We build small indoor step-climbing rovers for teaching and shows, and need a powered wheel module for them.
It is a three-leg expanding wheel: it rolls as a round wheel, and its legs come out to climb a step.

1. Five modules a year. Aim for £400 each with bought parts; there is no money for tooling.
2. The outer face must let people see the mechanism work.
3. Closed, it rolls smoothly and is at most 110 mm across. Open, it stays within a 160 mm circle.
4. With 1 kg on the wheel, it climbs a 50 mm step. The legs come out without an operator when a step blocks the wheel. They may be drawn in by a driving manoeuvre.
5. It stays closed while it drives up a 1:12 ramp with 1 kg aboard.
6. Each leg pushes out with 10 N. Any open foot carries 30 N, at its middle or at a tip, and stays out.
7. The axle turns at 160 degrees a second without load.
8. The rover gives 12 V through a 1 A fuse. Its controller can drive motors both ways, limit their current, and feed and read a 5 V encoder. Its lead ends in a six-pin GX12 plug that comes down through the deck.
9. The module hangs under the deck, with the wheel outside the deck's edge. The deck's underside is 103 mm above the floor when the wheel is closed. It has four M4 bolts, 45 mm apart fore and aft and 30 mm apart along the axle.
10. The whole module is at most 200 mm long along the axle and weighs at most 600 g. Fixed parts stay at least 15 mm above the floor with the wheel closed.
11. Dry indoor use. We assemble and repair it ourselves with hand tools.

---

**What the step and the ramp ask**

I reckon 550 g for the module, from the volumes of its pieces. The hardest moment is a leg lying level on the step: 1.55 kg × 9.81 × 71 mm = 1.08 N m at the axle. The ramp asks far less: 1.55 × 9.81 × 0.083 × 50 mm = 0.063 N m, and I allow 0.08 with rolling drag. The torque itself can therefore tell the wheel whether it is on a ramp or against a step.

The closed wheel is 100 mm across, which puts the deck 53 mm above the axle. Open, the feet reach 71 mm from the axle. When the rim touches a 50 mm riser, the step's edge is level with the axle and 50 mm ahead, so a leg reaches up to 21 mm past it.

**One motor for two motions**

A second motor inside the wheel would need wires across a turning joint, and would add cost. I use the axle motor for both. The wheel's body is free to turn 270 degrees on its shaft. A light detent normally locks the two together. When a step holds the body, the detent lets go, the shaft winds on and the legs come out. At the end stop the whole torque passes to the body, and it climbs.

The shaft could turn the leg crank directly. But 30 N on an open foot pushes back with 0.2 N m at the crank, more than the 0.15 N m at which I want the detent to let go. A planetary stage with a sun of 27 teeth, three planets of 27 and a ring of 81 divides that by three, to 0.068 N m at the shaft. The ring turns the crank 90 degrees for 270 of the shaft, which takes 1.7 s at full speed.

**Links instead of a spiral groove**

An even spiral groove would move a leg the same 21.1 mm in a quarter turn. With 30 N on the foot it would push back, before friction, with 30 × 21.1 / 1.57 = 0.40 N m, or 0.13 at the shaft. The detent holds only 0.1, so staying open would hang on the groove's friction as well. So I use a crank with three pins at 13.5 mm radius and links of 20.5 mm. Open, each link's line passes 6.7 mm from the axle, so only half as much of a foot's load reaches the crank.

**Three balls decide when it opens**

A return spring would pull hardest when the legs are out, just when they should stay out. Three M5 ball plungers press on 15 degree ramps in the ring gear at both ends of its travel. At rest they hold 3 × 6.7 N × tan(15° + 7° of friction) × 37 mm = 0.30 N m at the ring, or 0.1 at the shaft. They let go at about 0.15. They screw in from outside, so the torque can be trimmed.

**A wedged foot sizes the links**

If one foot jams, it takes all of the ring's torque. At the current limit of 1.4 N m that is 4.2 N m on a 6.7 mm lever: 630 N in one link.

- The pins are 4 mm steel. The link pulls 1.7 mm from their seat, so they see 630 × 1.7 / 6.28 = 170 MPa.
- The links are 6061-T6. An eye has 3.1 × 2.8 mm of section beside its hole, so 73 MPa in tension. With the bending of their stepped shape I estimate 170 MPa, still to be tested.
- In the PLA spoke, the guide pin has a 6 mm barrel, 5 mm long, which bears at 21 MPa on average. The link's offset loads the seat's rear edge far more: 21 × (1 + 6 × 4.2 / 5) = 127 MPa by a straight-line sum, too much for PLA. The crank pins' seats in the spiral plate come to 90. Both need longer seats or a stronger material before release, and this joint needs a pull test.

The spokes are 12 × 6 mm and slide in channels with 0.2 mm of play a side.

**Feet that land on their tips**

Open, the axle is 71 mm up on one foot and 54 mm up on two tips, so it drops 17 mm at each change. I estimate up to 90 N on a tip. A plain shell, 15 × 3.3 mm, would see 90 × 14 / 27.2 = 46 MPa beside the spoke, and the resin breaks at about 45. With two ribs under the shell I estimate about 30 MPa, still to be tested. Closed, the ribs lie in grooves, and the feet sink below the tread, by 0.1 mm at their middles and about 1.2 mm at their tips. Behind them the tread runs all the way round, so the wheel rolls smoothly.

**Planets held at both ends**

At the limit each planet pushes its pin with 4 × 1.4 / (3 × 0.0216) = 86 N. A pin held only in the carrier's 3 mm resin wall would lever itself loose. A PETG plate holds the front ends, and three spigots in reamed seats tie it to the carrier.

**The drive sits above the axle**

A wheel on the motor's own shaft would have 0.35 N m, a third of what is needed, and would hang its load on the gearbox. Instead a 12 V, 100 rpm gear motor drives the axle through 20 and 75 teeth: 0.35 × 3.75 × 0.96 = 1.26 N m. Without load the axle turns at 100 / 3.75 = 26.7 rpm, or 160 degrees a second.

The 8 mm shaft runs in two flanged F688 bearings, 23.4 mm between centres. A foot load of 30 N puts about 87 N on the front one and 57 N on the rear one; a landing of 90 N puts three times as much. The motor carries only the tooth force of about 50 N.

**Making five a year without moulds**

Moulds are out, so the large shapes and the ring gear are printed, and the other gears and the metal parts are machined.

- Clear resin: rim and feet, so that the mechanism shows.
- Clear polycarbonate sheet, 2 mm: the disc over the face, cut out and drilled.
- Orange resin: carrier, bearing cap and ring gear, whose teeth are too fine for a filament nozzle.
- Filament: spokes and spiral plate in PLA; planet plate, motor plate and bracket in PETG. The spokes are printed flat, with their layers along the pull.
- Hobbed acetal: sun, planets and drive gear. The pinion is aluminium.
- Turned or milled metal: shaft, guide pins, planet pins, spacers and links.

Bores that set a gear's centre or carry a bearing are reamed or bored after printing. Bearings, plungers, crank pins, dowels, screws, bush and motor are bought.

**Wiring**

Nothing that turns is wired. One six-core lead runs from the motor's plug through a clip to a GX12 socket, which faces up toward the deck on the trailing side. The rover's driver must be set to limit the motor to 0.72 A, which gives the 1.4 N m at the axle.

**Assembly and service**

The legs slide into the rim from outside. Links, crank, shaft, planet plate and gears follow from the rear, and the carrier closes the case. The clear disc is screwed on in front. The plungers go in last, so nothing is under load while the wheel is built. The wheel's shaft then goes through the bracket, and one end screw clamps the drive gear, spacers and inner rings. Four screws free the motor plate.

**Check against the brief**

The latch asked for under 6 is still missing from the model that follows, and the module can't be released without it.

1. Volume: met; no piece needs a mould or die, only simple reaming jigs. Price: not costed. One motor, printed shapes and stock bearings serve it.
2. Visible mechanism: met, with a clear rim and a clear face. Through an open face a child's finger would reach links that can pull with 630 N, so a polycarbonate disc closes it. Three screws hold it, and it comes off for greasing; the 10 mm hole in its middle only bares the shaft's end. A finger still fits under a foot as it draws in. The controller therefore draws the legs in at a lower current limit, set so that a force gauge under a foot reads at most 50 N halfway in. That leaves 50 N × 16.5 mm / 3 = 0.27 N m at the shaft, against 0.15 for the detent, and up to 87 N where the foot meets the rim. Whether the wheel still closes fully is to be tested. An opening foot can push a hand with 4.2 N m / 16.5 mm = 255 N in mid-stroke. Both hazards stay open: closing needs a guard or a limit that falls toward the rim, opening a lower limit of its own.
3. Size: met, 100 mm closed and 142 mm open. Smooth rolling: met by the unbroken tread.
4. 50 mm step: to be tested. Torque is 1.26 N m against 1.08. Opening relies on the rim gripping floor and riser, for which I estimate 0.27 N m at a friction of 0.3.
5. Ramp: 0.08 N m against 0.1 held; to be tested, as it depends on grease and trim.
6. 10 N a leg: met by the motor; all three together ask 0.17 N m at the shaft before friction, and 0.25 at the start, with the detent. Whether the rim's grip also holds this is to be tested. 30 N at a foot's middle, along the leg: the detent holds it only with the friction on its ramps (0.068 against 0.1, or 0.066 without), so the plungers must be trimmed under a proof load, still to come. 30 N on one tip: missed when it turns the body ahead of the shaft. On a 41 mm lever that is 1.2 N m, far above the detent, and the legs draw in until the shaft catches up. A spring latch between carrier and ring gear must lock the legs out until someone frees it by hand, with the power off, before the closing drive. It has to be worked out for backing onto a tip: a landing of 90 N puts 3 × 90 × 0.041 = 11 N m on the ring, against 3 × 1.4 = 4.2 from the motor reversing at its limit, and the jolt then reaches the motor's gears. Standing on two tips, the two moments cancel.
7. Speed: not shown yet. The motor's nominal speed gives 160 degrees a second, with no margin for a slow motor, so each motor must be measured first.
8. Supply and plug: met, 0.72 A, with the driver's limit set; a stalled motor would otherwise take 2 A and blow the fuse.
9. Deck: met, 53 mm above the axle, on the given bolts.
10. Length: met, 173 mm. Clearance: met, 16.5 mm. Mass: to be weighed; 550 g is only reckoned from volumes.
11. Dry indoor use: met, as it asks for no seals and the steel shaft is blackened. Hand tools: met for the screwed joints. The pressed pins need a vice and one insert a soldering iron, and a broken foot is replaced together with its glued spoke.

Some weak spots stay open. Any forward torque above 0.15 N m opens the wheel, whether from a steep slope or from hard braking in reverse. The controller must keep braking below 0.1 N m, and the buyer has yet to say whether slopes steeper than 1:12 occur. It closes fully only when the controller reverses the shaft by 450 degrees. There is no brake, and until the latch is in, the open body can overrun the shaft as it drops from foot to foot. The feet's life under repeated landings on a hard deck is unproved and needs a cycle test. A foot that jams by its tip at full torque will break, as it is made for 90 N there and not for 630. It must be made stronger, or the torque limited while the legs come out.

design.py (build123d, millimetres) builds the pieces and their assembly, and ends with product, the parts list, where each made piece names the folder of its shop programs. Its other words: bodies: what moves as one, the first standing still; joins: how the copies of a body hold; joints: a tree, each at 0 in the pose drawn; holds_by: the pair that keeps a setting, or hand, or load; flexible: thin and springy; stops: copies that meet at the end of a range; loops: pins that close a linkage; couples: gears, screws, belts and cables; followers: pushed along until they touch; cables: drawn only; order: each copy with the way it comes from, and how far; show: about six seconds of the product at work; stands: false if it is held, hung or bolted down; mounted: what a wall, door or bench holds; part_of: the larger machine; yearly: how many are made in a year; spec: the ratings, loads, sizes and flows of such a product; drives: what moves each axis; tools: tool points with their payload. Part 1 of 2:

FILE: design.py
"""Three-leg expanding wheel with its drive.

A gear motor above the axle drives the shaft through a spur pair, and the shaft turns a sun gear. Three ball plungers
hold the ring gear at either end of its travel, so the wheel stays closed, or stands open, by itself, and all turns as one.
When a step blocks the rim and the forward torque (clockwise, seen from the front) passes 0.15 N m, the detent lets go:
the sun winds on, the ring gear turns the spiral plate a quarter turn, and three links push the legs out.
The legs stay out while it drives on. To close them, the controller reverses the shaft by 450 degrees after the climb, at a lower current limit:
270 draw the legs in while the feet hold the body, and the rest rolls it back over a foot, which seats the detent.
The controller takes 0.5 s to start and stop. Slides, pins, teeth, detents and the front bore run in plastic-safe grease.

The wheel's axis is y, and y is the depth behind the rim's front. Angles run anticlockwise from +x, seen from the front.
Legs are drawn fully out.
"""
import math

from build123d import *


# ---- Rim and guide
RIM_R = 50
SHOULDER = (10, 8)  # radial and axial half axes of the rounded front
OPENING_R = 38.5
BORE_R = 35.5
SHELL_T = 2
HOLLOW = (6, 1.8)  # depth at which the rim's hollows begin, and the walls round them
SEAM_Y = 32  # where rim and carrier meet
ARM_W = 24
GUIDE_T = 5
SLOT_W = 4
SLOT_FROM = 6
PLAY = 0.2  # a side, on printed slides
GAP = 0.3  # between printed layers that pass each other
LEAD_IN = 0.4
LEGS = (90, 210, 330)
BETWEEN = tuple(a - 60 for a in LEGS)

# ---- Clear disc on the guide's front: it keeps fingers off the links
DISC_T = 2
DISC_BORE = 10  # clears the shaft's end, which turns in the wheel
DISC_SCREW_R = 10.8  # in the guide's corners, between the legs' channels
DISC_SCREW = (3, 6)

# ---- Legs
LEG_Y = 14.5  # middle plane of the legs
SPOKE_W = 12
SPOKE_T = 6
SPOKE_TAIL = 8  # from the guide pin to the inner end
SPOKE_END = 65
SHAFT_ROOM = 0.7  # between the shaft and a spoke's inner end when closed
REACH = 71
FOOT_R = 44
FOOT_T = 3.3
FOOT_ARC = 75
FOOT_W = 15
FOOT_EDGE = 0.8
FOOT_BOSS_W = 15.5
FOOT_BLEND = 1.2
FOOT_RIB = (3.5, 62)  # width and arc of the two ribs under the shell
FOOT_LAP = (3, 10)  # side and length of the notches in the spoke's rear corners, in which the foot's prongs are glued
FOOT_LAP_ROOT = 5  # they deepen toward the spoke's end, where the prongs carry most
GLUE = 0.1  # bond line
FOOT_PLAY = 0.5  # under the foot in its pocket
FOOT_ROOM = 1.2  # beside it and at its tips: a spoke that twists and shifts in its play moves them 1.1
POCKET_LEAD_IN = 0.7
MOUTH_R = 45  # from here the channels open out at 45 degrees
FOOT_DOWEL = (3, 10)
FOOT_DOWEL_IN = 3  # of its length lies in the foot
FOOT_WELL = (5, 2)  # length and depth of the glue well round it
GUIDE_PIN_HEAD = (3.5, 4)
GUIDE_PIN_BARREL = (6, 5)  # knurled, and pressed into the spoke from the rear
GUIDE_PIN_TIGHT = 0.04
GUIDE_PIN_JOURNAL = (4, 3)  # carries the link

# ---- Cranks and links
# A wedged foot puts all of the ring gear's torque on one link: at the drive's limit 320 N in mid-stroke, and up to 630 N at its ends.
# At 630 N link and pins have 170 MPa, and the pins' seats bear 21 MPa on average in the spoke, 18 in the spiral plate.
CRANK_R = 13.5
CRANK_LAG = 18  # the crank stands so far short of its leg when open
TRAVEL = 90
CRANK_PIN = (4, 12)
CRANK_BOSS = 11  # round each pin, behind the spiral plate
CRANK_PIN_RIDGE = 0.04
LINK_L = 20.5
LINK_T = 2.8  # of each eye
LINK_PASS = 0.7  # between two eyes that pass each other
LINK_W = 7.2
LINK_BOW = 1  # clears the shaft when closed
LINK_STEP = (5.5, 0.76)  # from each pin to the full thickness, and the radius at the step's foot
RUN = 0.1  # play of a reamed hole on a dowel

# ---- Spiral plate: the edges of one arm as (radius, angle), from the hub outward
SPIRAL_T = 5
SPIRAL_R = 41
HUB_R = 10.5
ARM_ROOT = 0.8
ARM_OUTER = ((10, 27), (13, 39), (19.5, 55), (23, 68), (23.5, 84), (22.5, 106), (21.5, 121), (21.7, 134), (24.2, 149), (29, 166), (34.5, 186), (38.5, 202), (SPIRAL_R, 216))
ARM_INNER = ((10, 106), (11.8, 121), (14.5, 138), (17.3, 152), (21.2, 166), (26.5, 182), (29.8, 194), (30.3, 206), (29, 220), (29.6, 232), (32, 241), (36, 246), (SPIRAL_R, 247))
ARBOR = (10, 4)  # radius and height of the hub round the bush
POST_ANGLE = 112
POST_FROM = 35
POST_ARC = 11
POST_SINK = 1  # into the ring gear
POST_SCREW_R = (POST_FROM + SPIRAL_R) / 2

# ---- Planetary stage
MODULE = 0.8
PRESSURE_ANGLE = 20
RING_TEETH = 81
SUN_TEETH = 27
PLANET_TEETH = (RING_TEETH - SUN_TEETH) // 2
THINNING = 0.1  # off each tooth, so 0.2 of backlash in a mesh
PLANET_FACE = 8
SUN_FACE = 8.5
SUN_HUB = (15, 3.5)
RING_FACE = 10
RING_FLANGE = (31, 1)  # inner radius and thickness of the lip over the teeth
RING_WINDOW = (0, 52)  # the lip is left off between these angles, to see and grease the mesh
RING_HOLE_D = 3.1
RING_R = 37
LUG_ARC = 16
RIB_R = 37.5  # inside of the carrier's stop ribs
PLANET_PIN_D = 3
PIN_UNDER = 0.02  # the push fit's clearance comes off the pin
PIN_COLLAR = (6, 1.8)  # keeps the pin between plate and planet
PLANET_FLOAT = 0.4
THRUST_WASHER = (3.2, 7, 0.5)
ORBIT_R = MODULE * (SUN_TEETH + PLANET_TEETH) / 2
RATIO = RING_TEETH / SUN_TEETH

# ---- Detents
# Three balls of 6.7 to 10.6 N on greased ramps at R 37 hold 0.1 N m at the shaft without moving, and let go at 0.15 N m.
# With 1 kg aboard, a 1:12 ramp asks 0.08 N m; the rim grips a riser with 0.27 N m at a friction of 0.3.
# Open, they hold 30 N on a foot, which asks 0.07 N m. Screwing the plungers in or out trims the torque and takes up wear.
PLUNGER = (5, 12)  # ball plunger M5 x 12, 6 to 12 N
PLUNGER_PITCH = 0.8
PLUNGER_BALL = 3
PLUNGER_STROKE = 0.9
PLUNGER_SLOT = (0.8, 0.9)
PLUNGER_INSERT = (6.5, 8)
PLUNGER_INSERT_R = 49.5  # its outer end, under the tread
DETENT_GAP = 0.2  # between the plunger's nose and the ring gear
DETENT_PRESS = 0.1  # the ball rests so far in, on its ramp, and holds the lug against its stop
DETENT_RAMP = 15  # degrees
DETENT_FLANK = (4, 1.5)  # lengths of the ramp above and below the ball

# ---- Planet plate: windows as (x, z) corners
PLATE_T = 2.5
PLATE_R = 30.5
PLATE_SHIELD = (34.5, 105, 215)  # radius and angles of the sector that keeps the ring gear from tipping
PLATE_BORE = 15.5  # centres it on the bush's flange until the carrier goes on
PLATE_RELIEF = (17, 1.7)  # diameter and depth: behind that flange the bore clears the sun gear's hub
PLATE_FORK = 8  # width of the arm that clocks it on the rim's key
PLATE_KEY = (42, 46, 3.5)  # from and to radius, width
PLATE_WINDOWS = (
    ((19, 21.5), (28.5, 11), (17, 5.5), (14, 13)),
    ((-29, 16.5), (-30.5, 8), (-24, 4), (-19, 12)),
    ((-20, 26.5), (-15.5, 18), (-7, 18), (-7, 29.5)),
)
PLATE_NOTCH = (-22, 24)  # z of its top and half width, open toward the bottom
WINDOW_CORNER = 2.5
PILLAR_D = 8
SPIGOT = (6, 2.5)  # on each pillar: its reamed seat in the carrier, and its length

# ---- Carrier, bearings and caps
WALL_T = 3
REAR_SHOULDER = 5
REAR_PANEL = (22.5, 40, 18)  # from and to radius, width of the arms between
PANEL_T = 1.5  # the panels close the gear case
TONGUE = (1.5, 3)  # thickness and length
FIT = 0.1  # a side, on printed pilots
CASE_SCREW_R = 45
CASE_BOSS = (41.5, 9)  # inner radius and width
CASE_SCREW = (3, 20)
CASE_SCREW_SINK = 4
INSERT = (4, 5)
BEARING = (8, 16, 5)  # 688
BEARING_RINGS = (10.6, 11)  # outside of the inner ring, inside of the outer
BEARING_LIP = (14, 1.2)
CARRIER_HUB_R = 11.5
CAP_T = 2  # behind the bearing
CAP_R = 21
CAP_SCREW_R = 16.5
BUSH = (8, 10, 10, 15, 1)  # bore, outside, length, flange, its thickness
TAPPING_D = 2.9
TAPPING_HEAD = (5.5, 2.4)
PILOT_D = 2.3
CLEAR_D = 3.4
COUNTERBORE_D = 6.2

# ---- Column on the carrier's lower panel
COLUMN = (16, 22, 4)  # width, its top below the axis, corner radius

# ---- Shaft
SHAFT_D = 8
SHAFT_UNDER = 0.04  # the front journal's clearance comes off the shaft
SHAFT_CHAMFER = 0.4
SEAT_D = 10
SEAT_FLATS = 8.2  # across its two flats
FLAT_RELIEF = 3.4  # lets the cutter clear the corners of the sun gear's bore
CENTRE_HOLE = (2, 60)
SEAT_UNDER = 0.04
END_FLATS = 6  # across the two flats that the drive gear sits on
END_RELIEF = 2.6
END_SHORT = 0.2  # of the drive gear's face, so that the end screw clamps gear, spacers and inner rings
END_SCREW = (3, 8)
END_WASHER = (3.2, 9, 0.8)
END_TAP = (2.5, 11)  # drill and its full depth
END_THREAD = 9
SPACER_D = (8.1, 10.5)
SHORT_SPACER = 3
END_FLOAT = 0.2  # of the outer rings in the bracket

# ---- Spur pair
# 0.35 N m x 3.75 x 0.96 gives 1.26 N m at the shaft; lifting 1 kg and the unit's own 0.55 kg at the full reach asks 1.08.
# At the limit of 1.4 N m the teeth push with 52 N, 4.5 mm from the motor's boss (50 N at 10 mm are allowed), and the acetal has 18 MPa.
PINION_TEETH = 20
DRIVE_TEETH = 75
PINION_FACE = 8.5
PINION_HUB = (13, 6)
PINION_BORE = 6.02
SET_SCREW = (3, 4)
DRIVE_FACE = 8
DRIVE_HUB = (16, 3.5)
DRIVE_RECESS = (10.5, 26, 5.5)  # from and to radius, depth
DRIVE_HOLES = (6, 12)  # number and diameter
DRIVE_RATIO = DRIVE_TEETH / PINION_TEETH
MOTOR_Z = MODULE * (PINION_TEETH + DRIVE_TEETH) / 2

# ---- Bracket and motor plate
# The unit hangs under the vehicle's deck. Below the axle nothing fixed lies beyond R 39, and the gear case is 16.5 above the floor.
# 30 N on a foot put 90 N on the front bearing and 60 N on the rear one; the motor carries no wheel load.
BEARING_FLANGE = (18, 1.1)  # F688
HOUSING = (11.5, 26)  # radius and length of the tube that holds both bearings
CASE_FLOOR = 2.5
CASE_WALL = 1.7
CASE_ROOM = 1  # round the drive gear's tips
LOBE_R = 19  # inside, about the gearbox's middle: room for the pinion and the motor's screws
WEB = (2, 14)  # thickness of the two webs from tube to pad, and their x at the pad
DECK_Z = 53
PAD = (54, 4)  # width, thickness
PAD_HOLES = (45, 30)  # M4 bolts, washers and nuts to the vehicle's deck
PAD_HOLE_D = 4.5
PAD_WINDOW = (20, 15)
EAR_R = 35.5
EAR = (7, 11)  # diameter and length of the bosses that hold the motor plate
PLATE_SCREWS = (45, 135, 225, 315)
PLATE_DOWELS = (0, 180)
PLATE_DOWEL = (3, 8)
DOWEL_FIT = (0.03, 0.03)  # tight in the bracket, loose in the plate
MOTOR_WALL_T = 2.5  # the screws enter the gearbox five pitches: more than 3 mm would jam its gears
MOTOR_PILOT = 12.1  # takes the boss round the motor's shaft
SHELF = (20, 20, 2.5)  # width, length, thickness
DOUBLER = (2, 3)  # on the plate under the shelf: its thickness, and how far it runs on toward the motor
SOCKET_AT = (-33, 10.2, 42)  # x, behind the plate, z: on the trailing side, facing up, so that its plug comes through the deck
LEAD_D = 4
LEAD_SAG = -9
P_CLIP_Z = 10
CLIP_SCREW = (4, 10)
CLIP_WASHER = (4.3, 9, 0.8)
CLIP_INSERT = (5, 6)

# 37 mm spur gear motor with encoder
GEARBOX = (37, 24)
CAN = (34.5, 30.8)
MOTOR_OFF = 7
MOTOR_SHAFT = (6, 21)
MOTOR_FLAT = (5.5, 12)
MOTOR_BOSS = (12, 6)
MOTOR_BOLT_R = 15.5
MOTOR_SCREW = (3, 5)
ENCODER_L = 13
HEADER = (16, 6, 7)  # the encoder board's six-way socket
HEADER_OFF = 11
PLUG = (13.8, 7, 4.5)
PLUG_DEPTH = 4.5

# GX12 panel socket and nylon P-clip
GX_THREAD = 12
GX_HOLE = 12.2
GX_FRONT = 9.5
GX_BACK = 6.5
GX_FLANGE = (15, 2)
GX_INSIDE = 9.6
GX_PINS = (5.4, 0.9)
GX_CUP = 3.5
GX_NUT = (14, 2)
P_CLIP = (10, 1.2)  # width and thickness of the band
P_CLIP_HOLE = (10, 4.4)
P_CLIP_END = 15


def polar(radius, angle):
    return radius * math.cos(math.radians(angle)), radius * math.sin(math.radians(angle))


def pin_radius(lag):
    """How far a guide pin stands from the axis when its crank is so many degrees short of the leg."""
    along, across = polar(CRANK_R, lag)
    return along + math.sqrt(LINK_L**2 - across**2)


# ---- What follows from the sizes
PIN_R = pin_radius(CRANK_LAG)
STROKE = PIN_R - pin_radius(CRANK_LAG + TRAVEL)
FOOT_CENTRE = REACH - FOOT_R
FOOT_HALF_CHORD = polar(FOOT_R, FOOT_ARC / 2)[1]
FOOT_RIB_FRONTS = (-SPOKE_T / 2 - FOOT_RIB[0], SPOKE_T / 2)  # from the legs' middle plane
FOOT_LAP_SIDES = (-SPOKE_W / 2, SPOKE_W / 2 - FOOT_LAP[0])
TIP_ANGLE = FOOT_ARC / 2 - math.degrees(math.asin(FOOT_EDGE / (FOOT_R - FOOT_EDGE)))
AXIS_Z = round(FOOT_EDGE - polar(FOOT_CENTRE, LEGS[1])[1] - polar(FOOT_R - FOOT_EDGE, LEGS[1] + TIP_ANGLE)[1], 2)  # it stands on two rounded tips

SPOKE_FRONT, SPOKE_BACK = LEG_Y - SPOKE_T / 2, LEG_Y + SPOKE_T / 2
GUIDE_Y = SPOKE_FRONT - PLAY - GUIDE_T
POCKET_Y, POCKET_W = LEG_Y - FOOT_W / 2 - FOOT_ROOM, FOOT_W + 2 * FOOT_ROOM
LINK_Y = SPOKE_BACK + GAP
LINK_FULL = 2 * LINK_T + LINK_PASS
STEP_Y = LINK_Y + LINK_FULL
SPIRAL_Y = STEP_Y + GAP
ARBOR_END = SPIRAL_Y + SPIRAL_T + ARBOR[1]
PLATE_Y = ARBOR_END + GAP
RING_Y = PLATE_Y + PLATE_T + PLAY
PLANET_Y = PLATE_Y + PLATE_T + PIN_COLLAR[1] + PLANET_FLOAT / 2
WALL_Y = PLANET_Y + PLANET_FACE + PLANET_FLOAT / 2 + THRUST_WASHER[2]
PIN_JOURNAL = PLANET_FACE + THRUST_WASHER[2] + WALL_T
WIDTH = WALL_Y + WALL_T
SEAT_Y = ARBOR_END + BUSH[4] + PLAY
BEARING_Y = WALL_Y + BEARING_LIP[1]
CAP_Y = BEARING_Y + BEARING[2]
PLATE_SCREW_Y = CAP_Y + CAP_T - TAPPING_HEAD[1] - PLAY
FRONT_BEARING_Y = CAP_Y + SHORT_SPACER
BRACKET_Y = FRONT_BEARING_Y + BEARING_FLANGE[1]
LONG_SPACER = HOUSING[1] - 2 * (BEARING[2] - BEARING_FLANGE[1]) + END_FLOAT
REAR_BEARING_Y = FRONT_BEARING_Y + BEARING[2] + LONG_SPACER
DRIVE_Y = REAR_BEARING_Y + BEARING[2] + SHORT_SPACER
DRIVE_END = DRIVE_Y + DRIVE_HUB[1] + DRIVE_FACE
SHAFT_END = DRIVE_END - END_SHORT
END_FLATS_Y = DRIVE_Y - 0.5
PINION_Y = DRIVE_END - PINION_FACE - PINION_HUB[1]
MOTOR_Y = DRIVE_END + GAP + MOTOR_BOSS[1]
MOTOR_PLATE_Y = MOTOR_Y - MOTOR_WALL_T
BRACKET_L = MOTOR_PLATE_Y - BRACKET_Y
DOWEL_DEPTH = PLATE_DOWEL[1] - MOTOR_WALL_T
CASE_R = MODULE * (DRIVE_TEETH + 2) / 2 + CASE_ROOM
CLIP_PAD = SOCKET_AT[1] - P_CLIP[1] - LEAD_D / 2
PLUG_Y = MOTOR_Y + GEARBOX[1] + CAN[1] + 2.5 + HEADER[2] / 2
PLUG_Z = -MOTOR_OFF - HEADER_OFF - HEADER[1] / 2 + PLUG_DEPTH
MOTOR_HOLES = [(x, z - MOTOR_OFF) for x, z in (polar(MOTOR_BOLT_R, a) for a in range(30, 360, 60))]
MOTOR_SCREWS = [(x, z) for x, z in MOTOR_HOLES if abs(x) > 1]
POSTS = tuple(POST_ANGLE + a - LEGS[0] for a in LEGS)
RIB_ARC = 120 - TRAVEL - LUG_ARC
STOP_RIBS = tuple(a + (LUG_ARC + RIB_ARC) / 2 for a in POSTS)
DETENT_Y = RING_Y + RING_FACE / 2
PLUNGER_R = RING_R + DETENT_GAP
BALL_R = PLUNGER_R - PLUNGER_STROKE + DETENT_PRESS + PLUNGER_BALL / 2
RING_SCREW_Y = RING_Y + RING_FACE - TAPPING_HEAD[1] - PLAY
CASE_SCREW_Y = WIDTH - CASE_SCREW_SINK

BOTTOM = (Align.CENTER, Align.CENTER, Align.MIN)
TOP = (Align.CENTER, Align.CENTER, Align.MAX)
OUTWARD = (Align.MIN, Align.CENTER)


def level(y):
    """A plane seen from the front, at depth y. A negative extrusion runs to the rear."""
    return Plane.XZ.offset(-y)


def sectors(inner, outer, arc, angles, plane):
    """Ring sectors, arc degrees wide about each of the angles."""
    with BuildSketch(plane) as sketch:
        for angle in angles:
            a, b = angle - arc / 2, angle + arc / 2
            with BuildLine():
                ThreePointArc(polar(outer, a), polar(outer, angle), polar(outer, b))
                Line(polar(outer, b), polar(inner, b))
                ThreePointArc(polar(inner, b), polar(inner, angle), polar(inner, a))
                Line(polar(inner, a), polar(outer, a))
            make_face()
    return sketch.sketch


def toothed(teeth, inner, outer, thicker, plane, start=0):
    """An outline of involute teeth between two radii, the first tooth at the angle start."""
    pitch = MODULE * teeth / 2
    base = pitch * math.cos(math.radians(PRESSURE_ANGLE))

    def involute(radius):
        roll = math.acos(min(base / radius, 1))
        return math.tan(roll) - roll

    def half(radius):
        return math.degrees((math.pi * MODULE / 2 + thicker) / (2 * pitch) + involute(pitch) - involute(radius))

    foot, step = max(inner, base), 360 / teeth
    with BuildSketch(plane) as sketch:
        with BuildLine():
            for a in (start + k * step for k in range(teeth)):
                for side in (-1, 1):
                    ThreePointArc(*(polar(r, a + side * half(r)) for r in (foot, pitch, outer)))
                    if foot > inner:
                        Line(polar(inner, a + side * half(foot)), polar(foot, a + side * half(foot)))
                ThreePointArc(polar(outer, a - half(outer)), polar(outer, a), polar(outer, a + half(outer)))
                ThreePointArc(polar(inner, a + half(foot)), polar(inner, a + step / 2), polar(inner, a + step - half(foot)))
        make_face()
    return sketch.sketch


def case_bosses(y):
    """The three bosses of the screws that join rim and carrier."""
    with BuildSketch(level(y)) as sketch:
        with PolarLocations(CASE_BOSS[0], 3, LEGS[0]):
            RectangleRounded(2 * CASE_BOSS[1], CASE_BOSS[1], 3, align=OUTWARD)
        Circle(RIM_R - SHELL_T / 2, mode=Mode.INTERSECT)
    return sketch.sketch


def foot_pockets(wall, y):
    """The outlines of the three pockets in which the feet lie flush, with a wall round them."""
    floor, side = FOOT_R - FOOT_T - FOOT_PLAY - wall, FOOT_HALF_CHORD + FOOT_ROOM + wall
    centre = FOOT_CENTRE - STROKE
    edge = centre + math.sqrt(floor**2 - side**2)
    with BuildSketch(level(y)) as sketch:
        for angle in LEGS:
            with BuildLine(Rot(0, 0, angle)):
                ThreePointArc((edge, -side), (centre + floor, 0), (edge, side))
                Polyline((edge, side), (REACH, side), (REACH, -side), (edge, -side))
            make_face()
    return sketch.sketch


def foot_rib(room):
    """A foot's rib, level with the spoke's seat and running out toward the tips, with room under it. Origin at the centre of the foot's arc."""
    seat, inner, half = SPOKE_END - FOOT_CENTRE - room, FOOT_R - FOOT_T, FOOT_BOSS_W / 2
    z, x = polar(inner, FOOT_RIB[1] / 2)
    with BuildSketch() as sketch:
        with BuildLine():
            Polyline((-x, z + 1), (-x, z - room), (-half, seat), (half, seat), (x, z - room), (x, z + 1))
            ThreePointArc((x, z + 1), (0, inner + 1), (-x, z + 1))
        make_face()
    return sketch.sketch


def rib_grooves(wall, y):
    """The outlines of the grooves that take the ribs of the three closed feet, with a wall under them."""
    with BuildSketch(level(y)) as sketch:
        with PolarLocations(FOOT_CENTRE - STROKE, 3, LEGS[0]):
            add(foot_rib(FOOT_PLAY + wall), rotation=-90)
    return sketch.sketch


def two_flats(d, across, relief):
    """A bore with two flats, relieved in its corners for the cutter."""
    with BuildSketch() as sketch:
        Circle(d / 2)
        Rectangle(across, 2 * d, mode=Mode.INTERSECT)
        with GridLocations(across - relief, 0, 2, 1):
            SlotCenterToCenter(math.sqrt(d**2 - across**2), relief, rotation=90)
    return sketch.sketch


def case_outline(wall, y):
    """The spur pair's room with a wall round it: two circles, joined by their tangents."""
    large, small, z = CASE_R + wall, LOBE_R + wall, MOTOR_Z - MOTOR_OFF
    x0, z0 = polar(1, math.degrees(math.asin((large - small) / z)))
    with BuildSketch(level(y)) as sketch:
        with BuildLine():
            ThreePointArc((-large * x0, large * z0), (0, -large), (large * x0, large * z0))
            ThreePointArc((-small * x0, z + small * z0), (0, z + small), (small * x0, z + small * z0))
            for side in (-1, 1):
                Line((side * large * x0, large * z0), (side * small * x0, z + small * z0))
        make_face()
    return sketch.sketch


def rims(part, radius, y):
    """The circular edges of that radius at depth y."""
    return [e for e in part.edges().filter_by(GeomType.CIRCLE) if abs(e.radius - radius) < 0.005 and abs(e.arc_center.Y - y) < 0.005]


def make_rim():
    """Front half of the wheel's body, with the Y-shaped guide. Origin on the axis, at the front."""
    with BuildPart() as rim:
        with BuildSketch(Plane.XY) as section:
            with BuildLine():
                EllipticalCenterArc((RIM_R - SHOULDER[0], SHOULDER[1]), *SHOULDER, start_angle=270, arc_size=90)
                Polyline((RIM_R, SHOULDER[1]), (RIM_R, SEAM_Y), (RIM_R - SHELL_T + LEAD_IN, SEAM_Y), (RIM_R - SHELL_T, SEAM_Y - LEAD_IN),
                         (RIM_R - SHELL_T, STEP_Y + SHELL_T), (RIM_R - 2 * SHELL_T, STEP_Y), (BORE_R, STEP_Y), (BORE_R, SPOKE_BACK + PLAY), (OPENING_R, SPOKE_BACK - 2), (OPENING_R, 0), (RIM_R - SHOULDER[0], 0))
            make_face()
            fillet(section.vertices().group_by(Axis.Y)[0].sort_by(Axis.X)[0], 1)
        revolve(axis=Axis.Y)
        # hollows, open to the rear, between and under the feet's pockets
        with BuildSketch(level(HOLLOW[0])):
            Circle(RIM_R - SHELL_T)
            Circle(OPENING_R + HOLLOW[1], mode=Mode.SUBTRACT)
            add(level(0).to_local_coords(foot_pockets(HOLLOW[1], 0)), mode=Mode.SUBTRACT)
            add(level(0).to_local_coords(rib_grooves(HOLLOW[1], 0)), mode=Mode.SUBTRACT)
            with PolarLocations(0, 3, LEGS[0]):
                Rectangle(RIM_R, ARM_W, align=OUTWARD, mode=Mode.SUBTRACT)
            with PolarLocations(0, 1, STOP_RIBS[0]):
                Rectangle(RIM_R, PLATE_FORK, align=OUTWARD, mode=Mode.SUBTRACT)
        extrude(amount=HOLLOW[0] - SEAM_Y, mode=Mode.SUBTRACT)
        extrude(case_bosses(STEP_Y), amount=STEP_Y - SEAM_Y)
        # key that clocks the planet plate
        with BuildSketch(level(STEP_Y)):
            with PolarLocations(PLATE_KEY[0], 1, STOP_RIBS[0]):
                Rectangle(PLATE_KEY[1] - PLATE_KEY[0], PLATE_KEY[2], align=OUTWARD)
        extrude(amount=STEP_Y - PLATE_Y - PLATE_T)
        chamfer(rim.edges().group_by(Axis.Y)[-1], 2 * LEAD_IN)
        # guide
        with BuildSketch(level(GUIDE_Y)):
            with PolarLocations(0, 3, LEGS[0]):
                Rectangle(OPENING_R + 1, ARM_W, align=OUTWARD)
        extrude(amount=GUIDE_Y - SPOKE_BACK)
        # channels, which run on through the rim
        with BuildSketch(level(SPOKE_FRONT - PLAY)):
            with PolarLocations(0, 3, LEGS[0]):
                Rectangle(REACH, SPOKE_W + 2 * PLAY, align=OUTWARD)
        extrude(amount=-SPOKE_T - 2 * PLAY, mode=Mode.SUBTRACT)
        # slots of the guide pins, open to the front inside the rim and tunnelled under its lip
        with BuildSketch(level(GUIDE_Y)):
            with PolarLocations(SLOT_FROM, 3, LEGS[0]):
                SlotOverall(REACH, SLOT_W, align=OUTWARD)
            Circle(OPENING_R - 0.5, mode=Mode.INTERSECT)
        extrude(amount=-GUIDE_T, mode=Mode.SUBTRACT)
        with BuildSketch(level(GUIDE_Y)):
            with PolarLocations(SLOT_FROM - LEAD_IN, 3, LEGS[0]):
                SlotOverall(OPENING_R - SLOT_FROM, SLOT_W + 2 * LEAD_IN, align=OUTWARD)
        extrude(amount=-2 * LEAD_IN, taper=45, mode=Mode.SUBTRACT)
        tunnel = SPOKE_FRONT - GUIDE_PIN_HEAD[1] - GAP
        with BuildSketch(level(tunnel)):
            with PolarLocations(PIN_R, 3, LEGS[0]):
                Rectangle(REACH, SLOT_W, align=OUTWARD)
        extrude(amount=tunnel - SPOKE_FRONT, mode=Mode.SUBTRACT)
        with BuildSketch(level(SPOKE_BACK)):
            with PolarLocations(PIN_R, 3, LEGS[0]):
                Rectangle(REACH, GUIDE_PIN_JOURNAL[0] + 2 * GAP, align=OUTWARD)
        extrude(amount=-GUIDE_PIN_JOURNAL[1] - GAP, mode=Mode.SUBTRACT)
        # pockets in which the feet lie flush, with a lead-in along the rear edge
        extrude(foot_pockets(0, POCKET_Y), amount=POCKET_W, dir=(0, 1, 0), mode=Mode.SUBTRACT)
        rear, reach = POCKET_Y + POCKET_W, math.degrees(math.asin((FOOT_HALF_CHORD + FOOT_PLAY) / RIM_R))
        for angle in LEGS:
            with BuildSketch(Plane.XY.rotated((0, -angle - reach, 0))):
                Polygon((RIM_R - POCKET_LEAD_IN, rear), (RIM_R + 1, rear), (RIM_R + 1, rear + POCKET_LEAD_IN + 1), align=None)
            revolve(axis=Axis.Y, revolution_arc=2 * reach, mode=Mode.SUBTRACT)
        with BuildSketch(level(POCKET_Y)):
            with PolarLocations(SPOKE_END - STROKE - FOOT_PLAY, 3, LEGS[0]):
                Rectangle(STROKE, FOOT_BOSS_W + 2 * FOOT_BLEND, align=OUTWARD)
        extrude(amount=POCKET_Y - SPOKE_FRONT - GAP, mode=Mode.SUBTRACT)
        # grooves for the feet's ribs; the land between them guides the spoke up to the channel's mouth
        for front in FOOT_RIB_FRONTS:
            extrude(rib_grooves(0, LEG_Y + front - FOOT_ROOM), amount=FOOT_RIB[0] + 2 * FOOT_ROOM, dir=(0, 1, 0), mode=Mode.SUBTRACT)
        # the channels' mouths lead the spokes in and clear the feet's blends
        half = SPOKE_W / 2 + PLAY
        with BuildSketch(level(SPOKE_FRONT - PLAY)):
            with PolarLocations(MOUTH_R, 3, LEGS[0]):
                Polygon((0, -half), (2, -half - 2), (2, half + 2), (0, half), align=None)
        extrude(amount=-SPOKE_T - 2 * PLAY, mode=Mode.SUBTRACT)
        # room for the links' outer eyes
        with BuildSketch(level(SPOKE_BACK)):
            with PolarLocations(PIN_R, 3, LEGS[0]):
                Circle(LINK_W / 2 + 1)
        extrude(amount=SPOKE_BACK - STEP_Y, mode=Mode.SUBTRACT)
        # the shaft's front bearing
        with Locations(level(GUIDE_Y)):
            CounterSinkHole(SHAFT_D / 2, SHAFT_D / 2 + 2 * LEAD_IN, GUIDE_T + 1, 90)
        chamfer(rims(rim, SHAFT_D / 2, GUIDE_Y + GUIDE_T), LEAD_IN)
        # seats of the clear disc's bonded inserts
        with BuildSketch(level(GUIDE_Y)):
            with PolarLocations(DISC_SCREW_R, 3, BETWEEN[0]):
                Circle((INSERT[0] + RUN) / 2)
        extrude(amount=-INSERT[1], mode=Mode.SUBTRACT)
        # seats of the bonded inserts, with room for the screws' tips
        with BuildSketch(level(SEAM_Y)):
            with PolarLocations(CASE_SCREW_R, 3, LEGS[0]):
                Circle((INSERT[0] + RUN) / 2)
        extrude(amount=INSERT[1], mode=Mode.SUBTRACT)
        with BuildSketch(level(SEAM_Y)):
            with PolarLocations(CASE_SCREW_R, 3, LEGS[0]):
                Circle(CLEAR_D / 2)
        extrude(amount=SEAM_Y - CASE_SCREW_Y + CASE_SCREW[1] + 0.8, mode=Mode.SUBTRACT)
        chamfer([e for y in (GUIDE_Y, SEAM_Y) for e in rims(rim, (INSERT[0] + RUN) / 2, y)], GAP)
    return rim.part


def make_face_disc():
    """Closes the wheel's face, and lets the mechanism show. Origin on the axis, at its front."""
    with BuildPart() as disc:
        with BuildSketch(level(0)):
            Circle(OPENING_R - GAP)
            Circle(DISC_BORE / 2, mode=Mode.SUBTRACT)
            with PolarLocations(DISC_SCREW_R, 3, BETWEEN[0]):
                Circle(CLEAR_D / 2, mode=Mode.SUBTRACT)
        extrude(amount=-DISC_T)
    return disc.part


def make_carrier():
    """Rear half of the body: it closes the gear case, and carries planets, bearing, stops and detents. Origin on the axis, at the seam."""
    back, wall, inner = WIDTH - SEAM_Y, WALL_Y - SEAM_Y, RIM_R - SHELL_T
    tongue_r, seat = inner - FIT - TONGUE[0], (PLUNGER_INSERT[0] + RUN) / 2
    with BuildPart() as carrier:
        with BuildSketch(Plane.XY) as section:
            Polygon((0, wall), (inner, wall), (inner, 4), (tongue_r, 2), (tongue_r, -TONGUE[1]), (inner - FIT - LEAD_IN, -TONGUE[1]), (inner - FIT, LEAD_IN - TONGUE[1]),
                    (inner - FIT, 0), (RIM_R, 0), (RIM_R, back), (0, back), align=None)
            fillet(section.vertices().group_by(Axis.Y)[-1].sort_by(Axis.X)[-1], REAR_SHOULDER)
            fillet([v for v in section.vertices() if abs(v.X - inner) + abs(v.Y - wall) < 0.01], REAR_SHOULDER - WALL_T)
        revolve(axis=Axis.Y)
        # the tongue's gaps straddle the rim's bosses and take the torque
        with BuildSketch(level(0)):
            with PolarLocations(CASE_BOSS[0], 3, LEGS[0]):
                Rectangle(CASE_BOSS[1], CASE_BOSS[1] + 2 * FIT, align=OUTWARD)
        extrude(amount=TONGUE[1], mode=Mode.SUBTRACT)
        extrude(case_bosses(0), amount=-wall)
        with BuildSketch(level(wall)) as panels:
            Circle(REAR_PANEL[1])
            Circle(REAR_PANEL[0], mode=Mode.SUBTRACT)
            with PolarLocations(0, 3, LEGS[0]):
                Rectangle(RIM_R, REAR_PANEL[2], align=OUTWARD, mode=Mode.SUBTRACT)
            fillet(panels.vertices(), 4)
            with Locations((0, -COLUMN[1])):
                RectangleRounded(COLUMN[0], RIM_R, COLUMN[2], align=(Align.CENTER, Align.MAX), mode=Mode.SUBTRACT)
        extrude(amount=PANEL_T - WALL_T, mode=Mode.SUBTRACT)
        # ribs that stop the ring gear's lugs at both ends of their travel, each with the seat of a plunger's bonded insert
        extrude(sectors(RIB_R, inner + 0.5, RIB_ARC, STOP_RIBS, level(RING_Y - SEAM_Y)), amount=back - PANEL_T - RING_Y + SEAM_Y, dir=(0, 1, 0))
        for angle in STOP_RIBS:
            with Locations(Rot(0, -angle, 0) * Pos(RIM_R, DETENT_Y - SEAM_Y, 0) * Rot(0, 90, 0)):
                CounterSinkHole(seat, seat + LEAD_IN, RIM_R - PLUNGER_INSERT_R + PLUNGER_INSERT[1], 90)
                Hole(PLUNGER[0] / 2 + PLAY, RIM_R - RING_R)
        # hub with the seat of a 688 bearing
        with BuildSketch(level(back)):
            Circle(CARRIER_HUB_R)
        extrude(amount=WIDTH - CAP_Y)
        with Locations(Plane.ZX.offset(CAP_Y - SEAM_Y)):
            CounterBoreHole(BEARING_LIP[0] / 2, BEARING[1] / 2, BEARING[2], CAP_Y - WALL_Y)
        with BuildSketch(level(wall)):
            with PolarLocations(CAP_SCREW_R, 3, BETWEEN[0]):
                Circle(SPIGOT[0] / 2)
            with PolarLocations(ORBIT_R, 3, LEGS[0]):
                Circle(PLANET_PIN_D / 2)
        extrude(amount=WALL_Y - CAP_Y, mode=Mode.SUBTRACT)
        with BuildSketch(level(0)):
            with PolarLocations(CASE_SCREW_R, 3, LEGS[0]):
                Circle(CLEAR_D / 2)
        extrude(amount=-back, mode=Mode.SUBTRACT)
        with BuildSketch(level(CASE_SCREW_Y - SEAM_Y)):
            with PolarLocations(CASE_SCREW_R, 3, LEGS[0]):
                Circle(COUNTERBORE_D / 2)
        extrude(amount=-back, mode=Mode.SUBTRACT)
        chamfer([e for r in (BEARING[1] / 2, CARRIER_HUB_R) for e in rims(carrier, r, CAP_Y - SEAM_Y)] + rims(carrier, PLANET_PIN_D / 2, wall), LEAD_IN)
    return carrier.part


def make_spoke():
    """Origin at the guide pin, on the middle plane; it points to +z."""
    with BuildPart() as spoke:
        with Locations((0, 0, -SPOKE_TAIL)):
            Box(SPOKE_W, SPOKE_T, SPOKE_END - PIN_R + SPOKE_TAIL, align=BOTTOM)
        chamfer(spoke.edges().filter_by(Axis.Z) + spoke.edges().group_by(Axis.Z)[0], LEAD_IN)
        # hollow that clears the shaft, and the laps of the foot's prongs
        with BuildSketch(level(-SPOKE_T / 2)):
            with Locations((0, STROKE - PIN_R)):
                Circle(SHAFT_D / 2 + SHAFT_ROOM)
        extrude(amount=-SPOKE_T, mode=Mode.SUBTRACT)
        with BuildSketch(*(Plane.YZ.offset(x) for x in FOOT_LAP_SIDES)):
            with Locations((SPOKE_T / 2, SPOKE_END - PIN_R)):
                Polygon((0, 0), (-FOOT_LAP_ROOT, 0), (-FOOT_LAP[0], -FOOT_LAP[1]), (0, -FOOT_LAP[1]), align=None)
        extrude(amount=FOOT_LAP[0], mode=Mode.SUBTRACT)
        with Locations(Plane.ZX.offset(SPOKE_T / 2)):
            CounterBoreHole((GUIDE_PIN_HEAD[0] + RUN) / 2, GUIDE_PIN_BARREL[0] / 2, GUIDE_PIN_BARREL[1], SPOKE_T)
        chamfer(rims(spoke, GUIDE_PIN_BARREL[0] / 2, SPOKE_T / 2), GAP)
        with Locations((0, 0, SPOKE_END - PIN_R)):
            CounterSinkHole((FOOT_DOWEL[0] + RUN) / 2, FOOT_DOWEL[0] / 2 + LEAD_IN, FOOT_DOWEL[1] - FOOT_DOWEL_IN, 90)
    return spoke.part


def make_foot():
    """Origin at the centre of its arc, on the middle plane."""
    seat, inner = SPOKE_END - FOOT_CENTRE, FOOT_R - FOOT_T
    upright = (Align.CENTER, Align.MIN)
    with BuildPart() as foot:
        with BuildSketch(level(-FOOT_W / 2)) as shell:
            add(sectors(inner, FOOT_R, FOOT_ARC, [90], Plane.XY))
            fillet(shell.vertices(), FOOT_EDGE)
        extrude(amount=-FOOT_W)
        # boss at the front edge and, behind it, the seat of the spoke's end, both blended into the shell
        for width, blend, front, back in ((FOOT_BOSS_W, FOOT_BLEND, -FOOT_W / 2, -SPOKE_T / 2), (SPOKE_W, FOOT_EDGE, -SPOKE_T / 2, SPOKE_T / 2)):
            with BuildSketch(level(front)) as boss:
                add(sectors(inner, FOOT_R - 1, FOOT_ARC / 2, [90], Plane.XY))
                with Locations((0, seat)):
                    Rectangle(width, FOOT_T, align=upright)
                fillet([v for v in boss.vertices() if abs(abs(v.X) - width / 2) < 0.01 and v.Y > seat + 0.01], blend)
            extrude(amount=front - back)
        # two ribs, before and behind the spoke, carry the landing on a tip as the open wheel falls from foot to foot
        for front in FOOT_RIB_FRONTS:
            extrude(level(front) * foot_rib(0), amount=FOOT_RIB[0], dir=(0, 1, 0))
        # two prongs, glued in shear, carry the moment of a load on the foot's tip
        with BuildSketch(*(Plane.YZ.offset(x + GLUE) for x in FOOT_LAP_SIDES)):
            with Locations((SPOKE_T / 2, seat)):
                Polygon((-GLUE, 0), (GLUE - FOOT_LAP_ROOT, 0), (GLUE - FOOT_LAP[0], GAP - FOOT_LAP[1]), (-GLUE, GAP - FOOT_LAP[1]), align=None)
        extrude(amount=FOOT_LAP[0] - 2 * GLUE)
        chamfer(foot.edges().group_by(Axis.Z)[0], LEAD_IN)
        fillet([e for y in (-FOOT_W / 2, FOOT_W / 2) for e in rims(foot, FOOT_R, y)], FOOT_EDGE / 2)
        with Locations(Plane((0, 0, seat), z_dir=(0, 0, -1))):
            CounterSinkHole((FOOT_DOWEL[0] + RUN) / 2, FOOT_DOWEL[0] / 2 + LEAD_IN, FOOT_DOWEL_IN, 90)
        with BuildSketch(Plane.XY.offset(seat)):
            Rectangle(FOOT_WELL[0], FOOT_DOWEL[0] / 2)
        extrude(amount=FOOT_WELL[1], mode=Mode.SUBTRACT)
    return foot.part


def make_guide_pin():
    """The head runs in the guide's slot, the barrel spreads the load in the spoke, the journal carries the link. Origin at the barrel's front."""
    with BuildPart() as pin:
        Cylinder(GUIDE_PIN_HEAD[0] / 2, GUIDE_PIN_HEAD[1] + SPOKE_T - GUIDE_PIN_BARREL[1], align=TOP)
        Cylinder((GUIDE_PIN_BARREL[0] + GUIDE_PIN_TIGHT) / 2, GUIDE_PIN_BARREL[1], align=BOTTOM)
        Cylinder(GUIDE_PIN_JOURNAL[0] / 2, GUIDE_PIN_BARREL[1] + GUIDE_PIN_JOURNAL[1], align=BOTTOM)
        ends = pin.edges().filter_by(GeomType.CIRCLE).group_by(Axis.Z)
        chamfer([*ends[0], ends[1].sort_by(SortBy.RADIUS)[-1], *ends[-1]], GAP)
    return pin.part


def make_link():
    """Cranked, so that its crank end passes behind the next leg's pin. Origin at the crank pin, on the front."""
    step, corner = LINK_STEP
    with BuildPart() as link:
        with BuildSketch(level(0)):
            with BuildLine(mode=Mode.PRIVATE) as spine:
                ThreePointArc((0, 0), (LINK_L / 2, -LINK_BOW), (LINK_L, 0))
            SlotArc(spine.line.edge(), LINK_W)
        extrude(amount=-LINK_FULL)
        with BuildSketch(Plane.XY):
            with Locations((step, LINK_FULL - LINK_T)):
                RectangleRounded(LINK_L, LINK_L, corner, align=(Align.MAX, Align.MAX))
            with Locations((LINK_L - step, LINK_T)):
                RectangleRounded(LINK_L, LINK_L, corner, align=(Align.MIN, Align.MIN))
        extrude(amount=LINK_L, both=True, mode=Mode.SUBTRACT)
        with BuildSketch(level(0)):
            Circle((CRANK_PIN[0] + RUN) / 2)
            with Locations((LINK_L, 0)):
                Circle((GUIDE_PIN_JOURNAL[0] + RUN) / 2)
        extrude(amount=-LINK_FULL, mode=Mode.SUBTRACT)
        chamfer(rims(link, (CRANK_PIN[0] + RUN) / 2, LINK_FULL) + rims(link, (GUIDE_PIN_JOURNAL[0] + RUN) / 2, 0), GAP)
    return link.part


def make_spiral_plate():
    """The crank: three spiral arms from the hub to the ring gear's posts. Origin on the axis, at its front."""
    post_top = RING_Y + POST_SINK - SPIRAL_Y
    with BuildPart() as plate:
        with BuildSketch(level(0)) as outline:
            Circle(HUB_R)
            for turn in (a - LEGS[0] for a in LEGS):
                with BuildLine():
                    outer = Spline(*(polar(r, a + turn) for r, a in ARM_OUTER))
                    inner = Spline(*(polar(r, a + turn) for r, a in ARM_INNER))
                    RadiusArc(outer @ 1, inner @ 1, -SPIRAL_R)
                    Polyline(inner @ 0, (0, 0), outer @ 0)
                make_face()
            fillet([v for v in outline.vertices() if abs(math.hypot(v.X, v.Y) - HUB_R) < 0.01 and v.Y != 0], ARM_ROOT)
        extrude(amount=-SPIRAL_T)
        # posts, hub and the crank pins' bosses
        extrude(sectors(POST_FROM, SPIRAL_R, POST_ARC, POSTS, level(SPIRAL_T)), amount=SPIRAL_T - post_top)
        with BuildSketch(level(SPIRAL_T)) as hub:
            Circle(ARBOR[0])
            with PolarLocations(CRANK_R, 3, LEGS[0] - CRANK_LAG):
                Circle(CRANK_BOSS / 2)
            fillet([v for v in hub.vertices() if abs(math.hypot(v.X, v.Y) - ARBOR[0]) < 0.01 and abs(v.Y) > 0.01], ARM_ROOT)
        extrude(amount=-ARBOR[1])
        with BuildSketch(level(post_top)):
            with PolarLocations(POST_SCREW_R, 3, POST_ANGLE):
                Circle(PILOT_D / 2)
        extrude(amount=post_top - 2, mode=Mode.SUBTRACT)
        with BuildSketch(level(0)):
            Circle(BUSH[1] / 2)
            with PolarLocations(CRANK_R, 3, LEGS[0] - CRANK_LAG):
                Circle(CRANK_PIN[0] / 2)
        extrude(amount=-SPIRAL_T - ARBOR[1], mode=Mode.SUBTRACT)
        chamfer(rims(plate, BUSH[1] / 2, SPIRAL_T + ARBOR[1]) + rims(plate, CRANK_PIN[0] / 2, 0), LEAD_IN)
    return plate.part


def make_ring_gear():
    """Origin on the axis, at its front."""
    pitch = MODULE * RING_TEETH / 2
    with BuildPart() as ring:
        with BuildSketch(level(0)):
            Circle(RING_R)
        extrude(amount=-RING_FACE)
        # stop lugs, with seats for the posts in front and for the screws' heads behind
        extrude(sectors(RING_R - 1, SPIRAL_R, LUG_ARC, POSTS, level(0)), amount=-RING_FACE)
        extrude(sectors(POST_FROM - FIT, SPIRAL_R + 1, POST_ARC + 0.3, POSTS, level(0)), amount=-POST_SINK, mode=Mode.SUBTRACT)
        with BuildSketch(level(RING_SCREW_Y - RING_Y)):
            with PolarLocations(POST_SCREW_R - COUNTERBORE_D / 2, 3, POST_ANGLE):
                SlotOverall(2 * COUNTERBORE_D, COUNTERBORE_D, align=OUTWARD)
        extrude(amount=-RING_FACE, mode=Mode.SUBTRACT)
        with BuildSketch(level(0)):
            with PolarLocations(POST_SCREW_R, 3, POST_ANGLE):
                Circle(RING_HOLE_D / 2)
        extrude(amount=-RING_FACE, mode=Mode.SUBTRACT)
        extrude(toothed(RING_TEETH, pitch - MODULE, pitch + 1.25 * MODULE, THINNING, level(0), LEGS[0]), amount=RING_FACE, dir=(0, 1, 0), mode=Mode.SUBTRACT)
        # a notch for each ball at either end of the travel, with its ramp toward the other end
        above, below = DETENT_FLANK
        face, top = -PLUNGER_BALL / 2, PLUNGER_BALL / 2
        with BuildSketch(level(0)):
            for angle in STOP_RIBS:
                for turn, side in ((0, 1), (TRAVEL, -1)):
                    with Locations(Rot(0, 0, angle + turn) * Pos(BALL_R, 0) * Rot(0, 0, -side * DETENT_RAMP)):
                        Polygon(*((face, -side * below), (0, side * (face - below)), (top, side * above), (face, side * above))[::side], align=None)
        extrude(amount=-RING_FACE, mode=Mode.SUBTRACT)
        first, last = RING_WINDOW
        extrude(sectors(RING_FLANGE[0], pitch + 2 * MODULE, 360 - last + first, [180 + (first + last) / 2], level(0)), amount=-RING_FLANGE[1])
    return ring.part


def make_sun_gear():
    """Origin at the front of its hub."""
    pitch = MODULE * SUN_TEETH / 2
    with BuildPart() as sun:
        Cylinder(SUN_HUB[0] / 2, SUN_HUB[1], align=BOTTOM)
        extrude(toothed(SUN_TEETH, pitch - 1.25 * MODULE, pitch + MODULE, -THINNING, Plane.XY.offset(SUN_HUB[1])), amount=SUN_FACE, dir=(0, 0, 1))
        extrude(two_flats(SEAT_D, SEAT_FLATS, FLAT_RELIEF), amount=SUN_HUB[1] + SUN_FACE, dir=(0, 0, 1), mode=Mode.SUBTRACT)
    return sun.part


def make_planet_gear():
    """Origin at its front."""
    pitch = MODULE * PLANET_TEETH / 2
    with BuildPart() as planet:
        extrude(toothed(PLANET_TEETH, pitch - 1.25 * MODULE, pitch + MODULE, -THINNING, Plane.XY), amount=PLANET_FACE, dir=(0, 0, 1))
        with Locations((0, 0, PLANET_FACE)):
            CounterSinkHole((PLANET_PIN_D + RUN) / 2, PLANET_PIN_D / 2 + LEAD_IN, PLANET_FACE, 90)
    return planet.part


def make_planet_pin():
    """The collar is shut in between plate and planet, and is the planet's thrust face. Origin at the collar's front."""
    r = (PLANET_PIN_D - PIN_UNDER) / 2
    with BuildPart() as pin:
        Cylinder(r, PLATE_T, align=TOP)
        Cylinder(PIN_COLLAR[0] / 2, PIN_COLLAR[1], align=BOTTOM)
        Cylinder(r, PIN_COLLAR[1] + PIN_JOURNAL, align=BOTTOM)
        ends = pin.edges().filter_by(GeomType.CIRCLE).group_by(Axis.Z)
        chamfer(ends[0] + ends[-1], GAP)
    return pin.part


def make_planet_plate():
    """Holds the front ends of the planet pins, and stands on three pillars. Origin on the axis, at its front."""
    shield_r, shield_from, shield_to = PLATE_SHIELD
    pillar_top = WALL_Y - PLATE_Y
    spigot_top = pillar_top + SPIGOT[1]
    with BuildPart() as plate:
        with BuildSketch(level(0)):
            Circle(PLATE_R)
        extrude(amount=-PLATE_T)
        extrude(sectors(PLATE_R - 1, shield_r, shield_to - shield_from, [(shield_from + shield_to) / 2], level(0)), amount=-PLATE_T)
        with BuildSketch(level(0)) as windows:
            for corners in PLATE_WINDOWS:
                Polygon(*corners, align=None)
            with Locations((0, PLATE_NOTCH[0])):
                Rectangle(2 * PLATE_NOTCH[1], PLATE_R, align=(Align.CENTER, Align.MAX))
            fillet(windows.vertices(), WINDOW_CORNER)
            Circle(PLATE_BORE / 2)
        extrude(amount=-PLATE_T, mode=Mode.SUBTRACT)
        with BuildSketch(level(PLATE_T)):
            Circle(PLATE_RELIEF[0] / 2)
        extrude(amount=PLATE_RELIEF[1], mode=Mode.SUBTRACT)
        # fork that holds it on the rim's key, in line with the carrier's pin seats
        with BuildSketch(level(0)):
            with PolarLocations(PLATE_R + 1, 1, STOP_RIBS[0]):
                Rectangle(PLATE_KEY[1] - PLATE_R - 1.5, PLATE_FORK, align=OUTWARD)
            with PolarLocations(PLATE_KEY[0] - 2 * PLAY, 1, STOP_RIBS[0]):
                Rectangle(PLATE_FORK, PLATE_KEY[2] + 2 * PLAY, align=OUTWARD, mode=Mode.SUBTRACT)
        extrude(amount=-PLATE_T)
        # seats of the planet pins, and pillars
        with BuildSketch(level(0)):
            with PolarLocations(ORBIT_R, 3, LEGS[0]):
                Circle(PLANET_PIN_D / 2)
        extrude(amount=-PLATE_T, mode=Mode.SUBTRACT)
        with BuildSketch(level(0)):
            with PolarLocations(CAP_SCREW_R, 3, BETWEEN[0]):
                Circle(PILLAR_D / 2)
        extrude(amount=-pillar_top)
        # spigots that keep the planet pins square to the carrier, and pass the plate's share of the torque to it
        with BuildSketch(level(pillar_top)):
            with PolarLocations(CAP_SCREW_R, 3, BETWEEN[0]):
                Circle((SPIGOT[0] - RUN) / 2)
        extrude(amount=-SPIGOT[1])
        chamfer(plate.edges().group_by(Axis.Y)[-1], LEAD_IN)
        with BuildSketch(level(spigot_top)):
            with PolarLocations(CAP_SCREW_R, 3, BETWEEN[0]):
                Circle(PILOT_D / 2)
        extrude(amount=spigot_top - 1.5, mode=Mode.SUBTRACT)
        chamfer(rims(plate, PLANET_PIN_D / 2, PLATE_T) + rims(plate, PLATE_BORE / 2, 0), GAP)
    return plate.part

def make_shaft():
    """Origin at its front end."""
    journal, seat, rear = (SHAFT_D - SHAFT_UNDER) / 2, (SEAT_D - SEAT_UNDER) / 2, SHAFT_D / 2
    seat_from, seat_to, flats, end = (y - GUIDE_Y for y in (SEAT_Y, BEARING_Y, END_FLATS_Y, SHAFT_END))
    c, centre, thread = SHAFT_CHAMFER, CENTRE_HOLE[0] / 2, END_SCREW[0] / 2
    deep = centre / math.tan(math.radians(CENTRE_HOLE[1] / 2))
    with BuildPart() as shaft:
        with BuildSketch(Plane.XZ):
            Polygon((0, deep), (centre, 0), (journal - c, 0), (journal, c), (journal, seat_from), (seat - c / 2, seat_from), (seat, seat_from + c / 2),
                    (seat, seat_to - c / 2), (seat - c / 2, seat_to), (rear, seat_to), (rear, end - c), (rear - c, end), (0, end), align=None)
        revolve(axis=Axis.Z)
        # two flats that drive the sun gear, two that the drive gear turns, and the end screw's thread
        for across, start, stop in ((SEAT_FLATS, seat_from, seat_to), (END_FLATS, flats, end)):
            with BuildSketch(Plane.XY.offset(start)):
                with PolarLocations((across - SEAT_UNDER) / 2, 2):
                    Rectangle(SEAT_D, SEAT_D, align=OUTWARD)
            extrude(amount=stop - start, mode=Mode.SUBTRACT)
        with Locations((0, 0, end)):
            Hole(thread, END_THREAD)
            Hole(END_TAP[0] / 2, END_TAP[1])
    return shaft.part


def spacer(length):
    with BuildPart() as ring:
        Cylinder(SPACER_D[1] / 2, length, align=BOTTOM)
        with Locations((0, 0, length)):
            CounterSinkHole(SPACER_D[0] / 2, SPACER_D[0] / 2 + GAP, length, 90)
    return ring.part


def make_long_spacer():
    """Between the inner rings of the bracket's two bearings."""
    return spacer(LONG_SPACER)


def make_short_spacer():
    """Before and behind the bracket's bearings."""
    return spacer(SHORT_SPACER)


def make_bearing_cap():
    """Bears on the outer ring of the carrier's bearing. Round, with its screws sunk, so that nothing catches as it turns. Origin on the axis, at its front."""
    hub, full = CAP_Y - WIDTH, CAP_Y + CAP_T - WIDTH
    with BuildPart() as cap:
        with BuildSketch(Plane.XY):
            Polygon((CARRIER_HUB_R + FIT, 0), (CAP_R, 0), (CAP_R, full - 1), (CAP_R - 1, full), (BEARING_LIP[0] / 2, full), (BEARING_LIP[0] / 2, hub), (CARRIER_HUB_R + FIT, hub), align=None)
        revolve(axis=Axis.Y)
        for angle in BETWEEN:
            with Locations(Rot(0, -angle, 0) * Pos(CAP_SCREW_R, full, 0) * Rot(-90, 0, 0)):
                CounterBoreHole(CLEAR_D / 2, COUNTERBORE_D / 2, CAP_Y + CAP_T - PLATE_SCREW_Y, full)
    return cap.part


def make_drive_gear():
    """Origin at the front of its hub."""
    pitch, length = MODULE * DRIVE_TEETH / 2, DRIVE_HUB[1] + DRIVE_FACE
    inner, outer, depth = DRIVE_RECESS
    with BuildPart() as gear:
        Cylinder(DRIVE_HUB[0] / 2, DRIVE_HUB[1], align=BOTTOM)
        extrude(toothed(DRIVE_TEETH, pitch - 1.25 * MODULE, pitch + MODULE, -THINNING, Plane.XY.offset(DRIVE_HUB[1])), amount=DRIVE_FACE, dir=(0, 0, 1))
        with BuildSketch(Plane.XY.offset(length)):
            Circle(outer)
            Circle(inner, mode=Mode.SUBTRACT)
        extrude(amount=-depth, mode=Mode.SUBTRACT)
        with PolarLocations((inner + outer) / 2, DRIVE_HOLES[0]):
            Hole(DRIVE_HOLES[1] / 2)
        extrude(two_flats(SHAFT_D, END_FLATS, END_RELIEF), amount=length, dir=(0, 0, 1), mode=Mode.SUBTRACT)
    return gear.part


def make_pinion():
    """Its set screw, along +x, bears on the flat of the motor's shaft. Origin at the front of its hub."""
    pitch = MODULE * PINION_TEETH / 2
    with BuildPart() as pinion:
        Cylinder(PINION_HUB[0] / 2, PINION_HUB[1], align=BOTTOM)
        extrude(toothed(PINION_TEETH, pitch - 1.25 * MODULE, pitch + MODULE, -THINNING, Plane.XY.offset(PINION_HUB[1])), amount=PINION_FACE, dir=(0, 0, 1))
        Hole(PINION_BORE / 2)
        chamfer([e for e in pinion.edges().filter_by(GeomType.CIRCLE) if abs(2 * e.radius - PINION_BORE) < 0.01], GAP)
        with BuildSketch(Plane.YZ):
            with Locations((0, PINION_HUB[1] / 2)):
                Circle(SET_SCREW[0] / 2)
        extrude(amount=PINION_HUB[0], mode=Mode.SUBTRACT)
    return pinion.part


def make_motor_bracket():
    """Hangs under the vehicle's deck; it holds both of the shaft's bearings and is the spur pair's case. Origin on the axis, at its front."""
    tube_r, tube_l = HOUSING
    floor, under = tube_l - CASE_FLOOR, DECK_Z - PAD[1]
    with BuildPart() as bracket:
        # bearing tube, and two webs that join it to the pad
        with BuildSketch(level(0)):
            Circle(tube_r)
            for side in (-1, 1):
                corners = ((side * (tube_r - WEB[0] - 0.5), 0), (side * (tube_r - 0.5), 0), (side * (WEB[1] + WEB[0]), under), (side * WEB[1], under))
                Polygon(*corners[::side], align=None)
        extrude(amount=-floor)
        with BuildSketch(Plane.XY.offset(under)):
            with Locations((0, BRACKET_L / 2)):
                RectangleRounded(PAD[0], BRACKET_L, 2)
                with GridLocations(*PAD_HOLES, 2, 2):
                    Circle(PAD_HOLE_D / 2, mode=Mode.SUBTRACT)
            with Locations((0, floor / 2)):
                RectangleRounded(*PAD_WINDOW, 4, mode=Mode.SUBTRACT)
        extrude(amount=PAD[1])
        # gear case, whose floor runs up to the pad
        extrude(case_outline(CASE_WALL, floor), amount=BRACKET_L - floor, dir=(0, 1, 0))
        with BuildSketch(level(floor)):
            Rectangle(PAD[0], under, align=(Align.CENTER, Align.MIN))
        extrude(amount=-CASE_FLOOR)
        extrude(case_outline(0, tube_l), amount=BRACKET_L - tube_l, dir=(0, 1, 0), mode=Mode.SUBTRACT)
        with BuildSketch(level(BRACKET_L)):
            with Locations(*(polar(EAR_R, a) for a in PLATE_SCREWS + PLATE_DOWELS)):
                Circle(EAR[0] / 2)
        extrude(amount=EAR[1])
        # one bore for two flanged F688 bearings; pilots and dowel holes for the motor plate
        with BuildSketch(level(0)):
            Circle(BEARING[1] / 2)
        extrude(amount=-tube_l, mode=Mode.SUBTRACT)
        for angles, d, depth in ((PLATE_SCREWS, PILOT_D, EAR[1] - 2), (PLATE_DOWELS, PLATE_DOWEL[0] - DOWEL_FIT[0], EAR[1])):
            with BuildSketch(level(BRACKET_L)):
                with Locations(*(polar(EAR_R, a) for a in angles)):
                    Circle(d / 2)
            extrude(amount=depth, mode=Mode.SUBTRACT)
        chamfer([e for y in (0, tube_l) for e in rims(bracket, BEARING[1] / 2, y)] + rims(bracket, (PLATE_DOWEL[0] - DOWEL_FIT[0]) / 2, BRACKET_L), GAP)
    return bracket.part
